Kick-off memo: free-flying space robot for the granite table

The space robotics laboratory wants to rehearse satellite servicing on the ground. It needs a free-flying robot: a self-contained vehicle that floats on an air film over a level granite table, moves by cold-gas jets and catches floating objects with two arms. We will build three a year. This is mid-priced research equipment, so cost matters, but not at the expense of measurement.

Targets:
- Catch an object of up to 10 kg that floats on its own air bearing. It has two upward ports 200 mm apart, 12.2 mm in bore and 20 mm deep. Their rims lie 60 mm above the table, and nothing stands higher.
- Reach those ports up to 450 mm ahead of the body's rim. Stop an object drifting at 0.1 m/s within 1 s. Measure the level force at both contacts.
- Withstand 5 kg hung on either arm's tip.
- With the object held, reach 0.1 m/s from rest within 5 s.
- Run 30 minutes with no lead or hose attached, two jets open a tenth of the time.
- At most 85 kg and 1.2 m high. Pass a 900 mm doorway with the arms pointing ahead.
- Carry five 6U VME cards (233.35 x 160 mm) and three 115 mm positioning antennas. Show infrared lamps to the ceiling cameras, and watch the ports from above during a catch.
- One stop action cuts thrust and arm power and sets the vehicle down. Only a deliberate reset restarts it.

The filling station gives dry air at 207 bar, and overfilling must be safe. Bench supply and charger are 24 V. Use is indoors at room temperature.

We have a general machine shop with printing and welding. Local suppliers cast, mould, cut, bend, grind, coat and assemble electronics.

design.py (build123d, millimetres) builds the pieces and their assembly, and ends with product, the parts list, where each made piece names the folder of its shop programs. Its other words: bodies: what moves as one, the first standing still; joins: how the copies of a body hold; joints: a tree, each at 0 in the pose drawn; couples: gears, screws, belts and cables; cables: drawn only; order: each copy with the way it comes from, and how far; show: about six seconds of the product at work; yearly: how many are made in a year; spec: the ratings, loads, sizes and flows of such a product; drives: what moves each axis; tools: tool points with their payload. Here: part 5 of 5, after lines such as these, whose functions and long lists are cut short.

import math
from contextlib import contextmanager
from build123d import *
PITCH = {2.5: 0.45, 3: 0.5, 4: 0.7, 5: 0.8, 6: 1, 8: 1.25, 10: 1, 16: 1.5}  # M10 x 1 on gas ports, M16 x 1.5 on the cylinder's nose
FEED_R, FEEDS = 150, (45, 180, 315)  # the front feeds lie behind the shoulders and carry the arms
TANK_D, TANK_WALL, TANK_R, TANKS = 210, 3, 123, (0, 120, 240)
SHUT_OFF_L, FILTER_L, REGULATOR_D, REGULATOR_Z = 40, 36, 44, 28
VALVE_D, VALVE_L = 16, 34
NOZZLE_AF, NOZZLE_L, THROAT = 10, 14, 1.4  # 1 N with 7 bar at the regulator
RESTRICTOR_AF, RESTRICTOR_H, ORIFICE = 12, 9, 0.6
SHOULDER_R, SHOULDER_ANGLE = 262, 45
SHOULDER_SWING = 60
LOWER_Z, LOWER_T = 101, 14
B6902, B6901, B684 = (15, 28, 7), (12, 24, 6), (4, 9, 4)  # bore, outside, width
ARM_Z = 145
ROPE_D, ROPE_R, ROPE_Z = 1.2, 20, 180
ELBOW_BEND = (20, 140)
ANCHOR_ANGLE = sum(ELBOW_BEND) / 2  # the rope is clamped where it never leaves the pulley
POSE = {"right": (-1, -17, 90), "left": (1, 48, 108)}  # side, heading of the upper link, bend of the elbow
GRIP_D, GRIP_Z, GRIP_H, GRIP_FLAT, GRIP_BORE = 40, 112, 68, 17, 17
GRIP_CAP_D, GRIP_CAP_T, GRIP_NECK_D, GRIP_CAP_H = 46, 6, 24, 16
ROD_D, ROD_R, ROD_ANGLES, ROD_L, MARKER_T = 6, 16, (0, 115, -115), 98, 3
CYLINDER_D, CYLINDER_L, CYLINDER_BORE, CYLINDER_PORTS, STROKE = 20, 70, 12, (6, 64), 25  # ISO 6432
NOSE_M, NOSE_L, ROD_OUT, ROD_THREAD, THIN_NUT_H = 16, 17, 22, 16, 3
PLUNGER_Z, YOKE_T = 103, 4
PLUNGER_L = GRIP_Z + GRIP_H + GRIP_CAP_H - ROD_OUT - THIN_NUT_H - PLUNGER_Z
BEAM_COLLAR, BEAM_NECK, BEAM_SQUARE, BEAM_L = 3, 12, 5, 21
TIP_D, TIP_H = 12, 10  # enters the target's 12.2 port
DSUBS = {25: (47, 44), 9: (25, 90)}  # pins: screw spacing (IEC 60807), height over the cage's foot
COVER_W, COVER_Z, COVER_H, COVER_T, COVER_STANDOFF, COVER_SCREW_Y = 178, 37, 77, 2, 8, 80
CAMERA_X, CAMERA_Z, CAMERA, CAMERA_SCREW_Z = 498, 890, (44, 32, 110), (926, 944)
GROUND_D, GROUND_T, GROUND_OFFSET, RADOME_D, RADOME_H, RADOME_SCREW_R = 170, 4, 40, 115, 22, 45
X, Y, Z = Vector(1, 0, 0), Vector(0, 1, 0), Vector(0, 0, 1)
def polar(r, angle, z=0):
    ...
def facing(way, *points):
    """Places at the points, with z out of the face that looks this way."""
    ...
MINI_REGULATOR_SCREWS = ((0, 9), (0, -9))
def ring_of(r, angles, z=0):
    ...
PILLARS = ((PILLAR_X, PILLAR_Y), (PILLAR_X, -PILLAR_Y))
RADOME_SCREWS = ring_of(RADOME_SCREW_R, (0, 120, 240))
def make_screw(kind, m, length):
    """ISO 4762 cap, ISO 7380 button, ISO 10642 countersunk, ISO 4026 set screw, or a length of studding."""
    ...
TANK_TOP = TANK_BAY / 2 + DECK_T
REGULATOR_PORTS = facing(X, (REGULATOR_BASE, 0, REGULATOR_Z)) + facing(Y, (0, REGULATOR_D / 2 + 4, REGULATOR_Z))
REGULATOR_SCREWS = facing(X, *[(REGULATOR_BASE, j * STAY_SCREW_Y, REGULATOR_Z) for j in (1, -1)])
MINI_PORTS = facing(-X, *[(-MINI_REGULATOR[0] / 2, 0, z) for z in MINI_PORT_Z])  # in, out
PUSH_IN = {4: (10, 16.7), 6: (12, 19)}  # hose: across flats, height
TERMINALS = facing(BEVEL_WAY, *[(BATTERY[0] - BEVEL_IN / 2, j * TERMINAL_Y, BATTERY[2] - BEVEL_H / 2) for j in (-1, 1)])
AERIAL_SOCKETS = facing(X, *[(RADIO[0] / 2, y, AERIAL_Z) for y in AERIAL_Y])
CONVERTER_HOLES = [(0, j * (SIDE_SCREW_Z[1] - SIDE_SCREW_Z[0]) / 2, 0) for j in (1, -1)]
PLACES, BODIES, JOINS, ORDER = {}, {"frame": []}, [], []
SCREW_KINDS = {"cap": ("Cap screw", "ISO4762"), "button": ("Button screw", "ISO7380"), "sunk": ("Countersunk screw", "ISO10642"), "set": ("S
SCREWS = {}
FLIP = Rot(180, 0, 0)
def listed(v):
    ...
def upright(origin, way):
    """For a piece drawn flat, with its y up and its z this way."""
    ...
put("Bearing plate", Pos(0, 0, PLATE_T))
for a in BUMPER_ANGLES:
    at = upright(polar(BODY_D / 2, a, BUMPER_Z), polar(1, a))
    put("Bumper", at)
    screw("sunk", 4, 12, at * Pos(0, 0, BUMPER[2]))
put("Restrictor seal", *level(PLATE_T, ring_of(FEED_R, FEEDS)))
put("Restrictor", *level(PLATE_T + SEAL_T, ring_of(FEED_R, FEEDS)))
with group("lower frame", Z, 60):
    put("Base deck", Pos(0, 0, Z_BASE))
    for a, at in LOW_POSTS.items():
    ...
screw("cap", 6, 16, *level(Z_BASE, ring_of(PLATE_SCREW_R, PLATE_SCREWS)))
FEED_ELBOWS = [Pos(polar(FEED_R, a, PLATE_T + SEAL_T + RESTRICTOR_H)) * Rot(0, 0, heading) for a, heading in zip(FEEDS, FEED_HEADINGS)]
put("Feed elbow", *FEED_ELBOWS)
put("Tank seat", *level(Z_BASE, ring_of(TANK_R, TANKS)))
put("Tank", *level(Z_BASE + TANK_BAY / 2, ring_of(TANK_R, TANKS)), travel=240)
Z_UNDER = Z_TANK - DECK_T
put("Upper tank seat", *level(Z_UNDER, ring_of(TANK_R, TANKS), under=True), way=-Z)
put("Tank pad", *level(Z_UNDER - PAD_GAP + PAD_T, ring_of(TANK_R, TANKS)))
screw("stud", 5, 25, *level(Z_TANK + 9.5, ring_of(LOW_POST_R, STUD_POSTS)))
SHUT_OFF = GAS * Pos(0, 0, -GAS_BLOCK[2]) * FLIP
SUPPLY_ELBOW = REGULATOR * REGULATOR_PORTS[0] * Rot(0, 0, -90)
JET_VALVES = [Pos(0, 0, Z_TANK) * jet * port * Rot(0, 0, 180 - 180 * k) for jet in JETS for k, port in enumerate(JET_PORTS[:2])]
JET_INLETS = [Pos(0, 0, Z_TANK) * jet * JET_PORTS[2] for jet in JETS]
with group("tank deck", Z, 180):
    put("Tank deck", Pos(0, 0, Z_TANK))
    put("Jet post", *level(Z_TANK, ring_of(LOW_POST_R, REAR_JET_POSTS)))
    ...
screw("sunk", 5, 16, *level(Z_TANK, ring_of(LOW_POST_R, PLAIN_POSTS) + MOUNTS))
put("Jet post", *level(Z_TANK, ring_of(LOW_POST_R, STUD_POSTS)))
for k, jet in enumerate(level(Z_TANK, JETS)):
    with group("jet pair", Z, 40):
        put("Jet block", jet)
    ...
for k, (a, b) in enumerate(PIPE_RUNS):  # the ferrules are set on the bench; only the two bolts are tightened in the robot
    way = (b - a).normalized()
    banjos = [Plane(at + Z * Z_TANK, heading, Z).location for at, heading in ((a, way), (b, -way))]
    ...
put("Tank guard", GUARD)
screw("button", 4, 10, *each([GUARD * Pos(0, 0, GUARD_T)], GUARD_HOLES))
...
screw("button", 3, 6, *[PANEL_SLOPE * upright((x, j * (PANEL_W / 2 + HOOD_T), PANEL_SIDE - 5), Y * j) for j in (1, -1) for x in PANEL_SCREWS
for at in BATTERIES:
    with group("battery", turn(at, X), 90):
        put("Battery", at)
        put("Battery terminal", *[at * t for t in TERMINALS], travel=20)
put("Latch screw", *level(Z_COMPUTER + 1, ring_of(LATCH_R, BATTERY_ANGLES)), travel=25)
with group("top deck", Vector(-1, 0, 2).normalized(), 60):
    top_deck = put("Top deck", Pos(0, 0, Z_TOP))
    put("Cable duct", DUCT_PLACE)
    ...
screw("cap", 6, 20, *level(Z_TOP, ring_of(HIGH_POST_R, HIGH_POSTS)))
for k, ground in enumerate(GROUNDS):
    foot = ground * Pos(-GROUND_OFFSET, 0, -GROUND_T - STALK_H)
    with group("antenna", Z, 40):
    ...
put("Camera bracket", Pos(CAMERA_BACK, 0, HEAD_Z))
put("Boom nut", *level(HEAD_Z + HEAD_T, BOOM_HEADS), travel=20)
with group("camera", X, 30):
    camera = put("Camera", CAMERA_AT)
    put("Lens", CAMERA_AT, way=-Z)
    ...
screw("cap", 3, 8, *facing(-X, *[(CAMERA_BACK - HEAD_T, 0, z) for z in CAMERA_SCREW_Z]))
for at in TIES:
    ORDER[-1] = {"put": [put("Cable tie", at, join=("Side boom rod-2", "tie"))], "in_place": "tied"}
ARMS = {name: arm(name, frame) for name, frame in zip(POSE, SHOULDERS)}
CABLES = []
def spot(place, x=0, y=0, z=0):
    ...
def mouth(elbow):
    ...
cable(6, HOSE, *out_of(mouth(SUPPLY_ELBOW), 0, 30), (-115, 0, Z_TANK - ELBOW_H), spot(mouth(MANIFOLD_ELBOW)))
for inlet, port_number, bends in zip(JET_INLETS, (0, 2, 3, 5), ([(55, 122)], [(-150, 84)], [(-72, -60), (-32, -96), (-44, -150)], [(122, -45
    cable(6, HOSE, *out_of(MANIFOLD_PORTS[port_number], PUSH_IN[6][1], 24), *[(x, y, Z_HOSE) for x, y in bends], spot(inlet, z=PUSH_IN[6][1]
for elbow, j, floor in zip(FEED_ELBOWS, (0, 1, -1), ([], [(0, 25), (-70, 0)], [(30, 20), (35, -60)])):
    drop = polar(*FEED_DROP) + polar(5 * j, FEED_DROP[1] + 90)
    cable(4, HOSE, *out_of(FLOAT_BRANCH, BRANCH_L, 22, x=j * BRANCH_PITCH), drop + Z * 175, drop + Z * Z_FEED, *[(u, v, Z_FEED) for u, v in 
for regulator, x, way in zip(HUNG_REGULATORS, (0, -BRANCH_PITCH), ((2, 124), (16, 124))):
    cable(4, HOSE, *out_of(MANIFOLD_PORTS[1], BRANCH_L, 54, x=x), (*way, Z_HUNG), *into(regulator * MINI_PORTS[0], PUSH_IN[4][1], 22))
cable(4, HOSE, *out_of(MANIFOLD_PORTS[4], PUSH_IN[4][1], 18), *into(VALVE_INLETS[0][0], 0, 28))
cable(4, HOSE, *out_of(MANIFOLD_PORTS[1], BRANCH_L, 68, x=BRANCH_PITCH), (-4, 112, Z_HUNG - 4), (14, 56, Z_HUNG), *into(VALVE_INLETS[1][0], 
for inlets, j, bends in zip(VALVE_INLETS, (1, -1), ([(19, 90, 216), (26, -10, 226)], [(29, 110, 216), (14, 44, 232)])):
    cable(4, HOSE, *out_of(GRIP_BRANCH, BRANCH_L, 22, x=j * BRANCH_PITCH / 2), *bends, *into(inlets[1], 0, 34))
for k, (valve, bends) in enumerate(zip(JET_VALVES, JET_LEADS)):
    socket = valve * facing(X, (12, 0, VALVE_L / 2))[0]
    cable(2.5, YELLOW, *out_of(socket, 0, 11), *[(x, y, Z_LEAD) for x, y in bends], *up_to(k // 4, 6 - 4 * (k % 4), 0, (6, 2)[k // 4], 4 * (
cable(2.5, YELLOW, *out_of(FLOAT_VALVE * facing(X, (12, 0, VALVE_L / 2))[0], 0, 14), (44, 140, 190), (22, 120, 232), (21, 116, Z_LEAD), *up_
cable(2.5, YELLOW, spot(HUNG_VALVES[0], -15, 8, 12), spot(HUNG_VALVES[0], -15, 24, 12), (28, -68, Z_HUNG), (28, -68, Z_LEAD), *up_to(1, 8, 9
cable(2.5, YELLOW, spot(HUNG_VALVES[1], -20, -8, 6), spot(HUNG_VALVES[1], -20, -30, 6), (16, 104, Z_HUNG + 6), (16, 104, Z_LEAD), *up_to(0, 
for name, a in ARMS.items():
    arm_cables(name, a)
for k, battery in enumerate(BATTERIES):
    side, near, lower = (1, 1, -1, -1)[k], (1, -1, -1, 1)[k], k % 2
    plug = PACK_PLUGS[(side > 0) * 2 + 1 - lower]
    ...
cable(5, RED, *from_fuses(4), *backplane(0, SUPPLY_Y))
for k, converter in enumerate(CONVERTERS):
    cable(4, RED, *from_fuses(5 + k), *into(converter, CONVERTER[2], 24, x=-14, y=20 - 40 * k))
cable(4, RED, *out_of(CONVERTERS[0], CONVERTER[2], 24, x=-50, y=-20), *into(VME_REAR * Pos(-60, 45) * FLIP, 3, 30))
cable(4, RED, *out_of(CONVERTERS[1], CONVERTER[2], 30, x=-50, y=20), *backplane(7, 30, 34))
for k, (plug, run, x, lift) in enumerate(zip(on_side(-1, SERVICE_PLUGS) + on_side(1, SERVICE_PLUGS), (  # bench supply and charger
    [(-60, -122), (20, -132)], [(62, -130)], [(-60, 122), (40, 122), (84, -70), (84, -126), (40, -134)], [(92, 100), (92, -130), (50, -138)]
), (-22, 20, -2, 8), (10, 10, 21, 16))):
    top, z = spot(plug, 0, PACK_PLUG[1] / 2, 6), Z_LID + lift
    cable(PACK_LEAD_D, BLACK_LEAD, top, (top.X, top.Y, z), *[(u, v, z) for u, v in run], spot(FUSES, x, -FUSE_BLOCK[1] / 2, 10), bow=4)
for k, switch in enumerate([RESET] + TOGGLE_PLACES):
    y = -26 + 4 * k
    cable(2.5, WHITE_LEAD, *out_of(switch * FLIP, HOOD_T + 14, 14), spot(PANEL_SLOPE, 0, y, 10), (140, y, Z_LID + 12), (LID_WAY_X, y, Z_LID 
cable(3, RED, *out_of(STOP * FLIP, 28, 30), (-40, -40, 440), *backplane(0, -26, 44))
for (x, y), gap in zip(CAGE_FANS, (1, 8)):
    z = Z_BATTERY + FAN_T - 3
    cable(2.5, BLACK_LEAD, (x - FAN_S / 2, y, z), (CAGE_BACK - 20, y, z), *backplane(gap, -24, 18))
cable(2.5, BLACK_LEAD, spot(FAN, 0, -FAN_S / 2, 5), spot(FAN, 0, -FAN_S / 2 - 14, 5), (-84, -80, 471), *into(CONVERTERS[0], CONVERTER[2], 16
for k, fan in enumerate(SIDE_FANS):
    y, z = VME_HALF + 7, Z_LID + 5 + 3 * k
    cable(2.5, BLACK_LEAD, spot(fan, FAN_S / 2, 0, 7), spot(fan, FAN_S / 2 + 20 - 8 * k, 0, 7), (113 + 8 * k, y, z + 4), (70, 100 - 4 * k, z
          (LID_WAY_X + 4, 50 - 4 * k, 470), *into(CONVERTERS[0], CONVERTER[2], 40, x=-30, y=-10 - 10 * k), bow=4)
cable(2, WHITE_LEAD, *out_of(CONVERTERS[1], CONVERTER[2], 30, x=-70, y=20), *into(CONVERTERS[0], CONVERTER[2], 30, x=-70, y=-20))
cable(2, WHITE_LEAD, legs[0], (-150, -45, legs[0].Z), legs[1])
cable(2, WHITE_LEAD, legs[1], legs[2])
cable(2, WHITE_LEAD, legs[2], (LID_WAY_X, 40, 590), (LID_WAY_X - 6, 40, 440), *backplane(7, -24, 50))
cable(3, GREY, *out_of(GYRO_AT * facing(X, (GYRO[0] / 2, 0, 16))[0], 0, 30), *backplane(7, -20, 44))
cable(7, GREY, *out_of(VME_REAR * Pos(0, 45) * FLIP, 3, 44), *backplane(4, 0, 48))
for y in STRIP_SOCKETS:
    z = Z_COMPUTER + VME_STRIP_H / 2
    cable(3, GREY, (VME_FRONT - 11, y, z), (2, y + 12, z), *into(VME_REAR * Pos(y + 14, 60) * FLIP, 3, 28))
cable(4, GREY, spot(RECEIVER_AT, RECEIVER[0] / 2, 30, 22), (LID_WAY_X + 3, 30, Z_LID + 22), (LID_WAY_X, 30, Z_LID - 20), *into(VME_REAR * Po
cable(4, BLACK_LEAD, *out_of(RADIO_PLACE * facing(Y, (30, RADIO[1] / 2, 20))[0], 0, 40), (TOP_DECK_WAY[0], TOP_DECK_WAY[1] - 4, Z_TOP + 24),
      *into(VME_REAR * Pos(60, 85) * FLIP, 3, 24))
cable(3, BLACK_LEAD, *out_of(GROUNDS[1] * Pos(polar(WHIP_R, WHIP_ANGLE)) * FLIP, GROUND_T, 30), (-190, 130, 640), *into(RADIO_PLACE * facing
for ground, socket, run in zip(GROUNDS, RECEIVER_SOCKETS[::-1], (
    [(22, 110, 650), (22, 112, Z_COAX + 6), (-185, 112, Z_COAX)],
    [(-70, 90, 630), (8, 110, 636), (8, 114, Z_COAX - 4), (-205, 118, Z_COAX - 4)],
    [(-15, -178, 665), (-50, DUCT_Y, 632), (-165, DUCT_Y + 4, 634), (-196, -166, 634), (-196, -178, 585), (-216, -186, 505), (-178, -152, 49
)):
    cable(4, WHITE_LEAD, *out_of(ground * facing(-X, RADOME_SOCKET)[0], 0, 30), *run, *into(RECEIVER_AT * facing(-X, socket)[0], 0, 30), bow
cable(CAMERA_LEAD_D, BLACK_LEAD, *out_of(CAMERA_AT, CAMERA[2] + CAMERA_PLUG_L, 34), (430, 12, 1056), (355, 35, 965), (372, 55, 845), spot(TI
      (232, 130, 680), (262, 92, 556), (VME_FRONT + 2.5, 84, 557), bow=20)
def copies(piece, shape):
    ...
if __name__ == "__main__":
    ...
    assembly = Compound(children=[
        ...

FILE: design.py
        *copies("Countersunk screw M3x10", make_screw("sunk", 3, 10)),  # Countersunk screw M3x10
        *copies("Countersunk screw M4x12", make_screw("sunk", 4, 12)),  # Countersunk screw M4x12
        *copies("Countersunk screw M4x16", make_screw("sunk", 4, 16)),  # Countersunk screw M4x16
        *copies("Countersunk screw M4x30", make_screw("sunk", 4, 30)),  # Countersunk screw M4x30
        *copies("Countersunk screw M5x12", make_screw("sunk", 5, 12)),  # Countersunk screw M5x12
        *copies("Countersunk screw M5x16", make_screw("sunk", 5, 16)),  # Countersunk screw M5x16
        *copies("Countersunk screw M6x20", make_screw("sunk", 6, 20)),  # Countersunk screw M6x20
    ])

# ================================================================ the product
AL, SHEET, STAINLESS, TEMPERED = "aluminium 6061-T6", "aluminium 5052-H32", "stainless steel 303", "alloy steel 42CrMo4"
BRIGHT, BLACK, WHITE = "aluminium", "#141614 anodised aluminium", "white paint"


def thread(m, place, length, male=False, pitch=None):
    """From a place along its -z."""
    return {"male": male, "d": m, "pitch": pitch or PITCH[m], "from": listed(place.position), "to": listed((place * Pos(0, 0, -length)).position)}


def stud(m, length):
    return thread(m, Pos(), length, male=True)


def port(m, z, length):
    return thread(m, Pos(0, 0, z), length)


def made(material, finish, *names, **more):
    return {n: {"folder": n.lower().replace(" ", "_"), "material": material, "finish": finish, **more} for n in names}


def bought(what, material, finish, grams, *threads, **more):
    return {"bought": what, "material": material, "finish": finish, "grams": grams, **({"threads": list(threads)} if threads else {}), **more}


SHOULDER_MOTOR = "limited-angle brushless torque motor, frameless 85 x 26, two poles, keyed, with lead lug, 0.6 N m rated, 1 N m peak at 3 A, 3 ohm"
ELBOW_MOTOR = "limited-angle brushless torque motor, frameless 73 x 22, two poles, keyed, with lead lug, 0.3 N m rated, 0.5 N m peak at 2.5 A, 3.5 ohm"
RVDT = "hollow-shaft RVDT angle sensor, size 15, servo mount, bore 8, 150 degrees, DC-operated +-15 V"
CYLINDER = "round air cylinder ISO 6432, 12 x 25, double-acting, 68 N out and 51 N in at 6 bar"
BATTERY_NAME = "nickel-cadmium battery block 6 V 14 Ah, with a 30 A fuse link"
VME = "VME card 6U x 160, 5 V (processor, vision for three cameras, analogue in, analogue out, digital lines)"
STOP_NAME = "latching mushroom stop button, M16 bush, two opening contacts, 5 A"
BLACK_SCREWS = ("Button screw M3x5", "Button screw M3x6")
FAN_NAME = "axial fan 50 x 50 x 10, 12 V, 18 m3/h"

PIECES = {
    **made(AL, "#1d2320 anodised aluminium", "Bearing plate", threads=[thread(8, Pos(p), 10) for p in ring_of(FEED_R, FEEDS)]),
    **made(AL, BRIGHT, "Base deck", "Tank deck", "Battery deck", "Computer deck", "Top deck", "Tank post", "Guard post", "Jet post", "Battery post", "Computer post", "Stalk",
           "Air manifold", "Jet block", "Mount bar", "Back plate", "End plate", "Upper plate", "Crown plate", "Arm hub", "Tube plug", "Link tube", "Pulley", "Elbow block",
           "Bearing cap", "Outer spacer", "Clevis", "Elbow disc", "Gripper cap", "Gripper nose", "Yoke", "Card rack", "Cage spacer", "Cage cheek", "Card retainer",
           "Corner strip", "Socket strip", "Cage lid", "Filter ring", "Regulator stay", "Stop lever"),
    **made(TEMPERED, "nickel", "Side boom rod", "Middle boom rod"),
    **made(AL, BRIGHT, "Lower plate", threads=[thread(5, Pos(x, y, LOWER_T), 9) for x, y in PILLARS]),
    **made(TEMPERED, "nickel", "Pillar", threads=[stud(5, 7.5)]),
    **made(AL, BRIGHT, "Gripper rod", threads=[stud(3, GRIP_CAP_T + 6)]),
    **made(AL, "#45422a anodised aluminium", "Gripper body", threads=[thread(3, Pos(p), 7) for p in ring_of(ROD_R, ROD_ANGLES, GRIP_H)]),
    **made(AL, BLACK, "Shoulder housing", "Elbow housing", "Side panel", "Heat sink"),
    **made(AL, "#5a3420 anodised aluminium", "Marker plate"),
    **made(AL, WHITE, "Tank guard", "Front cover", "Ground plate"),
    **made(SHEET, BRIGHT, "Sensor box"),
    **made(SHEET, BLACK, "Battery tray", "Plug stand", "Rear cover", "Camera bracket"),
    **made(SHEET, WHITE, "Cable duct"),
    **made(SHEET, "#34403c paint", "Panel tray"),
    **made(SHEET, "#7a3440 paint", "Panel hood"),
    **made("aluminium 7075-T6", BRIGHT, "Force beam", threads=[thread(4, FLIP, YOKE_T + 7, male=True)]),
    **made("hardened shaft steel", "ground steel", "Plunger", threads=[thread(4, FLIP, 9), thread(6, Pos(0, 0, PLUNGER_L), 15)]),
    **made(STAINLESS, "stainless steel", "Elbow motor shaft", "Elbow pin", "Inner spacer", "Elbow collar", "Tip"),
    **made("stainless steel 420", "stainless steel", "Shoulder shaft"),
    **made("stainless steel 316", "stainless steel", "Gas block", "Long pipe", "Short pipe"),
    **made("mild steel S235", "black paint", "Trim weight"),
    **made("brass C360", "brass", "Nozzle", threads=[stud(6, 6)]),
    **made("brass C360", "brass", "Restrictor", threads=[stud(8, 8)]),
    **made("acetal (POM)", "white plastic", "Bumper"),
    **made("acetal (POM)", "black plastic", "Tank seat", "Upper tank seat"),
    **made("foam", "black rubber", "Tank pad"),
    **made("acetal (POM)", "#24407c plastic", "Right VME guide", "Left VME guide"),
    **made("FR4", "#c9b35a plastic", "Amplifier card", "Valve card", "Sensor card", "Power card"),
    **made("FR4", "green plastic", "Backplane"),
    # Screws, rods and cylinders on the arms, and the boom's nuts, are set with medium thread locker
    **{name: {"bought": f"{SCREW_KINDS[kind][1]} M{m}x{length}", "finish": "blackened steel" if kind == "set" or name in BLACK_SCREWS else "stainless steel"}
       for name, (kind, m, length) in SCREWS.items()},
    **{f"Bearing {size} {ring}": {"bought": f"BEARING {size}"} for size in (6902, 6901, 684) for ring in ("inner", "outer")},
    "Mount dowel": {"bought": "ISO2338 4x16"},
    "Housing dowel": {"bought": "ISO2338 3x8"},
    "Guide pin": {"bought": "ISO2338 4x45"},
    "Boom nut": {"bought": "ISO4032 M6"},
    "Thin nut": {"bought": "ISO4035 M6"},
    "Fan nut": {"bought": "ISO4032 M4"},
    "Elbow nut": {"bought": "ISO4035 M10x1"},
    "Elbow washer": {"bought": "ISO7089 M10"},
    "Socket nut": {"bought": "ISO4035 M12x1"},
    "Marker": {"bought": "LED 5", "finish": "clear"},
    "Toggle switch": bought("miniature toggle switch with M6 x 0.75 bush, 3 A 28 V", "brass", "chrome", 5, thread(6, Pos(0, 0, 5), 7, male=True, pitch=0.75)),
    "Reset button": bought("miniature push button with M6 x 0.75 bush, one closing contact, 1 A 28 V", "brass", "chrome", 4, thread(6, Pos(0, 0, 5), 7, male=True, pitch=0.75)),
    "Toggle nut": bought("panel nut M6 x 0.75, 8 across flats", "brass", "nickel", 0.5, thread(6, Pos(0, 0, 2), 2, pitch=0.75)),
    "Wave washer": bought("wave spring washer for a 28 mm bearing seat, 27.6 x 23 x 0.3, 2.2 free, 40 N at 1.4", "spring steel", "bright steel", 0.4, flexible=True),
    "Latch screw": bought("knurled thumb screw M5 x 20, with collar, head 20 x 11.5", "stainless steel", "stainless steel", 17, stud(5, 20)),
    "Standoff": bought("hexagon spacer M3, 8 long, with stud", "brass", "nickel", 1.7, stud(3, 6), port(3, COVER_STANDOFF, 6)),
    "Ball bush": bought("linear ball bush 10 x 19 x 29, standard, 372 N", "bearing steel", "ground steel", 30),
    "Buffer": bought("polyurethane buffer sleeve 22 x 42, for a 10 mm pin", "rubber", "#b04858 rubber", 15),
    "Stop sleeve": bought("polyurethane buffer sleeve 16 x 9, for a 6 mm pin", "rubber", "#b04858 rubber", 1.9),
    "Stop pin": bought("hardened dowel pin 6 m6 x 20, steel, ISO 8734", "hardened steel", "ground steel", 4.4),
    "Rotor key": bought("parallel key DIN6885 A 3 x 3 x 10, steel C45", "steel C45", "bright steel", 0.66),
    "Sensor cleat": bought("servo-mount cleat for M3, step 1.9, for a 2 mm flange", "stainless steel", "stainless steel", 1.5),
    "Hose clip": bought("stand-off cable clip, M4 stud, 23 high, for a 10 mm bundle", "nylon", "white plastic", 1.5, stud(4, 6)),
    "Cable tie": bought("nylon cable tie, 2.5 wide, closed round a rod and a lead", "nylon", "white plastic", 0.3),
    "Nozzle seal": bought("flat sealing ring DIN 7603 6 x 10 x 1, copper, for M6", "copper, annealed", "copper", 0.4),
    "Restrictor seal": bought("flat sealing ring DIN 7603 8 x 11.5 x 1, copper, for M8", "copper, annealed", "copper", 0.45),
    "Grommet": bought("rubber grommet, bore 4, for a 7 mm hole in 1.5 mm sheet", "rubber", "black rubber", 0.2),
    "Lead grommet": bought("push-in rubber grommet, bore 4.6, for a 7 mm hole in 3 mm sheet", "rubber", "black rubber", 0.2),
    "Rope": bought("stainless wire rope 7 x 19, 1.2 mm, crimped loop with turnbuckle", "stainless steel", "stainless steel", 7),
    "Tank": bought("spherical air cylinder 4.4 l, 207 bar working, hexagon neck with port M10 x 1", "alloy steel", WHITE, 3200, port(10, TANK_TOP, 10)),
    # Fittings and valves come with their sealing rings; those that must face one way are set in anaerobic thread sealant
    "Pipe fitting": bought("high-pressure banjo body for M10 x 1, compression end for 1/4 inch tube, 315 bar", "stainless steel", "stainless steel", 36),
    "Banjo bolt": bought("high-pressure banjo bolt M10 x 1, 17 across flats, 315 bar", "stainless steel", "stainless steel", 22, stud(10, 7)),
    "Fill valve": bought("quick-connect fill nipple with check valve, M10 x 1, 300 bar, keyed to take only a 200 bar filling hose", "stainless steel", "stainless steel", 36, stud(10, 7)),
    "Burst disc": bought("burst disc plug M10 x 1, 260 bar", "stainless steel", "stainless steel", 18, stud(10, 7)),
    "Gauge": bought("back-entry pressure gauge 36, 0 to 315 bar, M10 x 1", "stainless steel", "stainless steel", 70, stud(10, 7)),
    "Shut-off valve": bought("needle shut-off valve M10 x 1, 300 bar", "stainless steel", "stainless steel", 170, stud(10, 7), port(10, SHUT_OFF_L, 9)),
    "Filter": bought("in-line filter 15 micron, M10 x 1, 300 bar", "stainless steel", "stainless steel", 70, stud(10, 7), port(10, FILTER_L, 9)),
    "Regulator": bought("two-stage pressure regulator, 300 bar in, 7 bar out", "brass", "brass", 650, stud(10, 7), *[thread(6, p, 7) for p in REGULATOR_PORTS], *[thread(5, p, 9) for p in REGULATOR_SCREWS]),
    "Relief valve": bought("relief valve M6, 9 bar", "stainless steel", "stainless steel", 14, stud(6, 5)),
    "Mini regulator": bought("miniature pressure regulator with gauge, M6, 0.2 to 7 bar", "aluminium", "aluminium", 115,
                             *[thread(6, p, 7) for p in MINI_PORTS], *[thread(4, p, 7) for p in facing(-Z, *MINI_REGULATOR_SCREWS)]),
    "Solenoid valve": bought("in-line solenoid valve 2/2, closed at rest, M6, 3 mm way, 10 bar, 12 V 3 W", "brass", "brass", 42, stud(6, 5), port(6, VALVE_L, 7)),
    "Gripper valve": bought("miniature solenoid valve 5/2, direct-acting, for two supply pressures, push-in ports 4 mm, 10 bar, 12 V 1 W", "aluminium", "grey plastic", 38),
    "Hose fitting": bought("push-in pneumatic fitting M6, 6 mm tube, straight, 10 bar", "brass", "nickel", 11, stud(6, 4)),
    "Line fitting": bought("push-in pneumatic fitting M6, 4 mm tube, straight, 10 bar", "brass", "nickel", 8, stud(6, 4)),
    "Cylinder fitting": bought("push-in fitting M5, 4 mm tube, straight, with one-way exhaust throttle, 10 bar", "brass", "nickel", 9, stud(5, 4)),
    "Feed elbow": bought("swivel banjo fitting M5 for 4 mm hose, 10 bar", "brass", "nickel", 5, stud(5, 4)),
    "Supply elbow": bought("swivel banjo fitting M6 for 6 mm hose, 10 bar", "brass", "nickel", 7, stud(6, 4)),
    "Manifold elbow": bought("swivel banjo fitting M10 x 1 for 6 mm hose, 10 bar", "brass", "nickel", 12, stud(10, 4)),
    "Gripper branch": bought("push-in Y branch M6, two 4 mm tubes, 10 bar", "pbt", "black plastic", 8, stud(6, 4)),
    "Float branch": bought("push-in triple branch M6, three 4 mm tubes, 10 bar", "pbt", "black plastic", 11, stud(6, 4)),

    "Cylinder body": bought(CYLINDER, "stainless steel and aluminium", "aluminium", 63.5, stud(NOSE_M, NOSE_L), *[thread(5, upright((-CYLINDER_D / 2, 0, z), -X), 5) for z in CYLINDER_PORTS]),
    "Cylinder rod": bought(CYLINDER, "stainless steel", "chrome", 21.5, thread(6, Pos(0, 0, -ROD_OUT), ROD_THREAD, male=True)),
    "Shoulder stator": bought(SHOULDER_MOTOR, "copper on an iron ring, potted", "copper", 480),
    "Shoulder rotor": bought(SHOULDER_MOTOR, "steel with samarium-cobalt magnets", "nickel", 260),
    "Elbow stator": bought(ELBOW_MOTOR, "copper on an iron ring, potted", "copper", 300),
    "Elbow rotor": bought(ELBOW_MOTOR, "steel with samarium-cobalt magnets", "nickel", 140),
    "RVDT case": bought(RVDT, "aluminium and copper", "aluminium", 55),
    "RVDT rotor": bought(RVDT, "nickel iron", "steel", 18),
    "Strain gauge": bought("semiconductor strain gauge 350 ohm, gauge factor 130, of a matched set", "silicon on polyimide", "#b5651d plastic", 0.02),
    "Gauge connector": bought("miniature flange connector with plug, 4 pins", "pbt", "light grey plastic", 14),
    "Battery": bought(BATTERY_NAME, "cells in a moulded case", "black plastic", 2200, *[thread(6, t * Pos(0, 0, -3), 9) for t in TERMINALS]),
    "Battery terminal": bought("battery terminal screw M6 in an insulating cup", "brass in a nylon cup", "white plastic", 12, thread(6, Pos(0, 0, -3), 7, male=True)),
    "Power connector": bought("keyed panel connector, 2 poles, 30 A, with plug", "nylon", "white plastic", 9),
    "Gyro": bought("yaw-rate gyro, 100 deg/s, +-15 V 1 W", "aluminium", "aluminium", 90),
    "Receiver": bought("GPS attitude receiver, three antenna ports, 12 V 5 W", "aluminium", "light grey paint", 1100),
    "Radio": bought("radio Ethernet unit, 12 V 6 W", "steel", "#22241c paint", 620, *[thread(6, s * Pos(0, 0, 6), 6, male=True, pitch=0.75) for s in AERIAL_SOCKETS]),
    "Aerial": bought("rod aerial 150 mm with right-angle plug, 50 ohm", "abs", "white plastic", 16, thread(6, FLIP, 6, pitch=0.75)),
    "Whip": bought("whip aerial 134 mm for the radio stop, M4 stud", "steel in rubber", "black rubber", 12, stud(4, GROUND_T)),
    "Antenna": bought("GPS patch antenna 115 mm with TNC socket, 50 ohm", "asa", "white plastic", 190, *[thread(4, p, 8) for p in facing(-Z, *RADOME_SCREWS)]),
    "NPN transistor": bought("Darlington transistor TIP120, TO-220, 5 A, with insulating pad and bush", "epoxy on a copper tab", "black plastic", 2),
    "PNP transistor": bought("Darlington transistor TIP125, TO-220, 5 A, with insulating pad and bush", "epoxy on a copper tab", "black plastic", 2),
    "Thermal switch": bought("bimetal thermal switch, TO-220, opens at 85 C, 0.5 A 48 V", "pps on a copper tab", "black plastic", 2),
    "Card plug": bought("DIN 41612 type B plug, 32 pins, right angle", "pbt", "grey plastic", 9),
    "Card socket": bought("DIN 41612 type B socket, 32 pins, upright", "pbt", "grey plastic", 9),
    **{f"D-sub socket {pins}": bought(f"D-sub panel socket, {pins} pins, 5 A", "steel", "nickel", pins / 2) for pins in DSUBS},
    **{f"D-sub plug {pins}": bought(f"D-sub plug with hood, {pins} pins, 5 A", "abs", "light grey plastic", pins + 6) for pins in DSUBS},
    "VME board": bought(VME, "FR4", "green plastic", 330),
    "VME panel": bought(VME, "aluminium", "aluminium", 36, *[thread(3, upright((2.5, j * COVER_SCREW_Y, 0), X), 2.5) for j in (1, -1)]),
    "VME handles": bought(VME, "pa6", "#20243c plastic", 7),
    "VME backplane": bought("VME backplane 6U, 5 slots", "FR4", "green plastic", 290),
    "Converter": bought("isolated DC-DC converter 18 to 36 V in, locks out under 18 V, runs with its remote pin on the input's minus, 5 V and +-12 to 15 V out, 100 W", "aluminium", BLACK, 260, *[thread(3, p, 7) for p in facing(-Z, *CONVERTER_HOLES)]),
    "Fan frame": bought(FAN_NAME, "pbt", "black plastic", 13.9),
    "Fan rotor": bought(FAN_NAME, "pbt", "dark grey plastic", 9.6),
    "Fan guard": bought("wire finger guard for a 50 mm fan", "steel", "chrome", 7),
    "Stop button body": bought(STOP_NAME, "pa6", "black plastic", 10, thread(16, Pos(), 9.5, male=True, pitch=1)),
    "Stop button head": bought(STOP_NAME, "pa6", "red plastic", 6),
    "Stop button nut": bought("fixing ring M16 x 1", "pa6", "grey plastic", 1.5, thread(16, Pos(0, 0, 4), 4, pitch=1)),
    "Panel socket": bought("round panel socket M12 x 1, 7 pins (console, network, charger)", "brass", "black plastic", 9, thread(12, Pos(), 11, male=True, pitch=1)),
    "Fuse block": bought("fuse block for four plug-in fuses, 30 A 32 V", "nylon", "white plastic", 45),
    "Fuse": bought("fuse 20 A 32 V in a plug-in carrier", "pc", "red plastic", 1.5),
    "Camera": bought("CCD camera, C-mount, 60 Hz, 12 V 3 W", "aluminium", "#1c2220 paint", 190, thread(25.4, FLIP, 6, pitch=0.794),
                     *[thread(3, upright((-CAMERA[0] / 2, 0, z - CAMERA_Z), -X), 7) for z in CAMERA_SCREW_Z]),
    "Lens": bought("C-mount lens 6 mm", "aluminium and glass", "#50565c paint", 90, thread(25.4, FLIP, 4, male=True, pitch=0.794)),
    "Port camera": bought("tube camera 5.5 x 25 with lamps, 60 degrees, sharp from 30 to 80 mm, 5 V 0.5 W, with 2 mm lead", "stainless steel", "stainless steel", 3),
    "Filter glass": bought("infrared pass filter 31 x 2", "glass", "#301018 plastic", 4),
    "Camera plug": bought("round cable plug, 12 pins, push-pull", "brass", "nickel", 14),
}

JOINTS, DRIVES, COUPLES, TOOLS = [], [], [], []
for name, a in ARMS.items():
    side, heading, bend = POSE[name]
    at, inward, middle = lambda key, z=ARM_Z: listed((a[key] * Pos(0, 0, z)).position), [0, 0, -side], side * SHOULDER_ANGLE - heading
    JOINTS += [
        # The stop lever keeps the sum of both joints within 60 degrees of its middle, so each has its whole range with the other at mid-travel
        {"name": f"{name} shoulder", "type": "hinge", "on": "frame", "moves": f"{name} upper link", "at": at("link"), "axis": [0, 0, 1], "range": [middle - SHOULDER_SWING, middle + SHOULDER_SWING],
         "after": {f"{name} elbow": ANCHOR_ANGLE - bend}},
        {"name": f"{name} elbow", "type": "hinge", "on": f"{name} upper link", "moves": f"{name} forearm", "at": at("elbow"), "axis": inward, "range": [b - bend for b in ELBOW_BEND],
         "after": {f"{name} shoulder": middle}},
        {"name": f"{name} elbow motor", "type": "hinge", "on": f"{name} upper link", "moves": f"{name} elbow motor", "at": at("link", ROPE_Z), "axis": inward},
        {"name": f"{name} plunge", "type": "slide", "on": f"{name} forearm", "moves": f"{name} plunger", "at": at("tip_axis"), "axis": [0, 0, -1], "range": [0, STROKE]},
        {"name": f"{name} tip spin", "type": "hinge", "on": f"{name} plunger", "moves": f"{name} tip", "at": at("tip_axis", PLUNGER_Z - YOKE_T - BEAM_L), "axis": [0, 0, 1]},
    ]
    COUPLES.append({"follows": f"{name} elbow motor", "drive": f"{name} elbow", "between": a["pulleys"], "belt": a["rope"]})
    DRIVES += [
        {"joint": f"{name} shoulder", "by": a["shoulder_motor"], "rated": 0.6, "peak": 1, "speed": 60, "brake": False},
        {"joint": f"{name} elbow", "by": a["elbow_motor"], "rated": 0.3, "peak": 0.5, "speed": 90, "brake": False, "with": f"{name} shoulder"},
        {"joint": f"{name} plunge", "by": a["cylinder"], "rated": 51, "peak": 59, "speed": 80, "brake": False},  # drawing in, on the 7 bar line; it plunges at 2 bar with 20 N; the throttles set the speed
    ]
    TOOLS.append({"on": BODIES[f"{name} tip"][-1], "at": at("tip_axis", PLUNGER_Z - YOKE_T - BEAM_L + B684[2] - TIP_H), "payload_kg": 5})
JOINTS.append({"name": "stop", "type": "slide", "on": "frame", "moves": "stop button", "at": listed(STOP.position), "axis": [1, 0, 0], "range": [0, 4], "holds_by": stop_button})

product = {
    "name": "Modular linked mobile robot units",
    "yearly": 3,
    "pieces": PIECES,
    "bodies": BODIES,
    "joins": JOINS,  # "crimp" is the ferrule of a compression fitting, "press" on plugs and fuses the grip of their contacts
    "joints": JOINTS,
    "couples": COUPLES,
    "drives": DRIVES,
    "tools": TOOLS,
    # Supply rails
    #   +12 V, -12 V  two 6 V blocks in series on each side, 14 Ah; pack plugs, twisted pairs of 2 mm2, 20 A fuses, red lead to the backplane's 23 A plug; 14 A at most
    #   bench supply and charger join them at the fuse block, through pairs of 2 mm2
    #   VP, VN        the same behind relays K1 and K2 (16 A), 11 A with all four motors at peak; each amplifier card has a 3 A fuse in both
    #   VJET          +12 V behind relay K3, 2 A; a 2 A fuse for each valve card with its four jets
    #   AUX           +12 V behind a 1 A fuse; power card, valve cards' logic, and the stop loop
    #   ARMED         AUX through the stop button, four thermal switches and the power card's latch, 0.15 A; toggles and the coils of K1 to K3
    #   HELD          AUX through the stop button and the latch's second contact, 0.4 A; float and gripper valves
    #   5 V, +-12 V   right converter, 10 A and 1.5 A; VME cards, and through them cameras, receiver and radio; three fans
    #   +-15 V        left converter, 0.6 A; sensor cards, RVDTs, gyro, markers
    # Loads, slots counted from the robot's right
    #   shoulder motors, 3 A        amplifier cards in slots 2 and 10; 9-pin plugs, red leads; no brakes
    #   elbow motors, 2.5 A         amplifier cards in slots 3 and 9; 9-pin plugs, black leads
    #   four RVDTs                  sensor cards in slots 5 and 7; 25-pin plugs, yellow leads
    #   force beams and markers     the same cards and plugs; yellow and white leads through both links
    #   gyro, three top markers     sensor card in slot 6; grey lead, white leads
    #   jet valves, 8 x 0.25 A      valve cards in slots 4 and 8; yellow leads
    #   gripper and float valves    the same cards, the float valve on slot 8; yellow leads
    #   two cage fans, 0.1 A each   VP behind a 0.5 A fuse; black leads
    #   stop button                 red lead; its contacts carry the coils' current: arms and jets go dead, the float valve shuts, and the robot settles on the table
    #   radio stop                  whip, radio and computer: it halts the heartbeat, and the power card in slot 1 drops the same latch; so does a flat pack or a hot sink
    #   reset button                white lead; nothing starts again until it is pressed
    #   toggles                     white leads: both converters' remote pins to -12 V behind a 0.5 A fuse, arm relays, jet relay, float valve
    #   cards to computer           grey 40-core lead from backplane to backplane
    #   cameras, antennas, fans     black leads to the vision card; white coaxial leads to the receiver; black leads from the right converter
    "cables": CABLES,
    "order": ORDER,
    "show": [
        {"move": {"right shoulder": -45, "left shoulder": 14, "right elbow": -25, "left elbow": -45}, "seconds": 1.5},
        {"move": {"right shoulder": -8, "left shoulder": -23, "right elbow": -35, "left elbow": -53}, "seconds": 1.5},
        {"move": {"right plunge": STROKE, "left plunge": STROKE}, "seconds": 0.4},
        {"move": {"right shoulder": -36, "left shoulder": 5, "right elbow": 17, "left elbow": -1, "right tip spin": -24, "left tip spin": 24}, "seconds": 2},
        {"move": {"right plunge": 0, "left plunge": 0}, "seconds": 0.4},
        {"move": {"right shoulder": 0, "left shoulder": 0, "right elbow": 0, "left elbow": 0}, "seconds": 1.5},
    ],
    "spec": {
        "grams": 67500,
        "volts": 24,
        "flows": [  # from the tanks to the regulator's outlet, through a jet, and into the air film; hoses join the three
            {"of": "air", "bar": 207, "in": listed(polar(TANK_R, TANKS[0], Z_UNDER - 12)), "out": listed(spot(mouth(SUPPLY_ELBOW), z=-2)), "bore": 3},
            *[{"of": "air", "bar": 207, "in": listed(polar(TANK_R, a, Z_UNDER - 12)), "out": listed(spot(SHUT_OFF, z=2)), "bore": 3} for a in TANKS[1:]],
            {"of": "air", "bar": 7, "in": listed(spot(JET_INLETS[0], z=PUSH_IN[6][1] - 2)), "out": listed(spot(JET_VALVES[0], z=VALVE_L + NOZZLE_L)), "bore": THROAT},
            {"of": "air", "bar": 2, "in": listed(spot(mouth(FEED_ELBOWS[0]), z=-2)), "out": listed(polar(FEED_R, FEEDS[0], 2)), "bore": ORIFICE},
        ],
    },
}
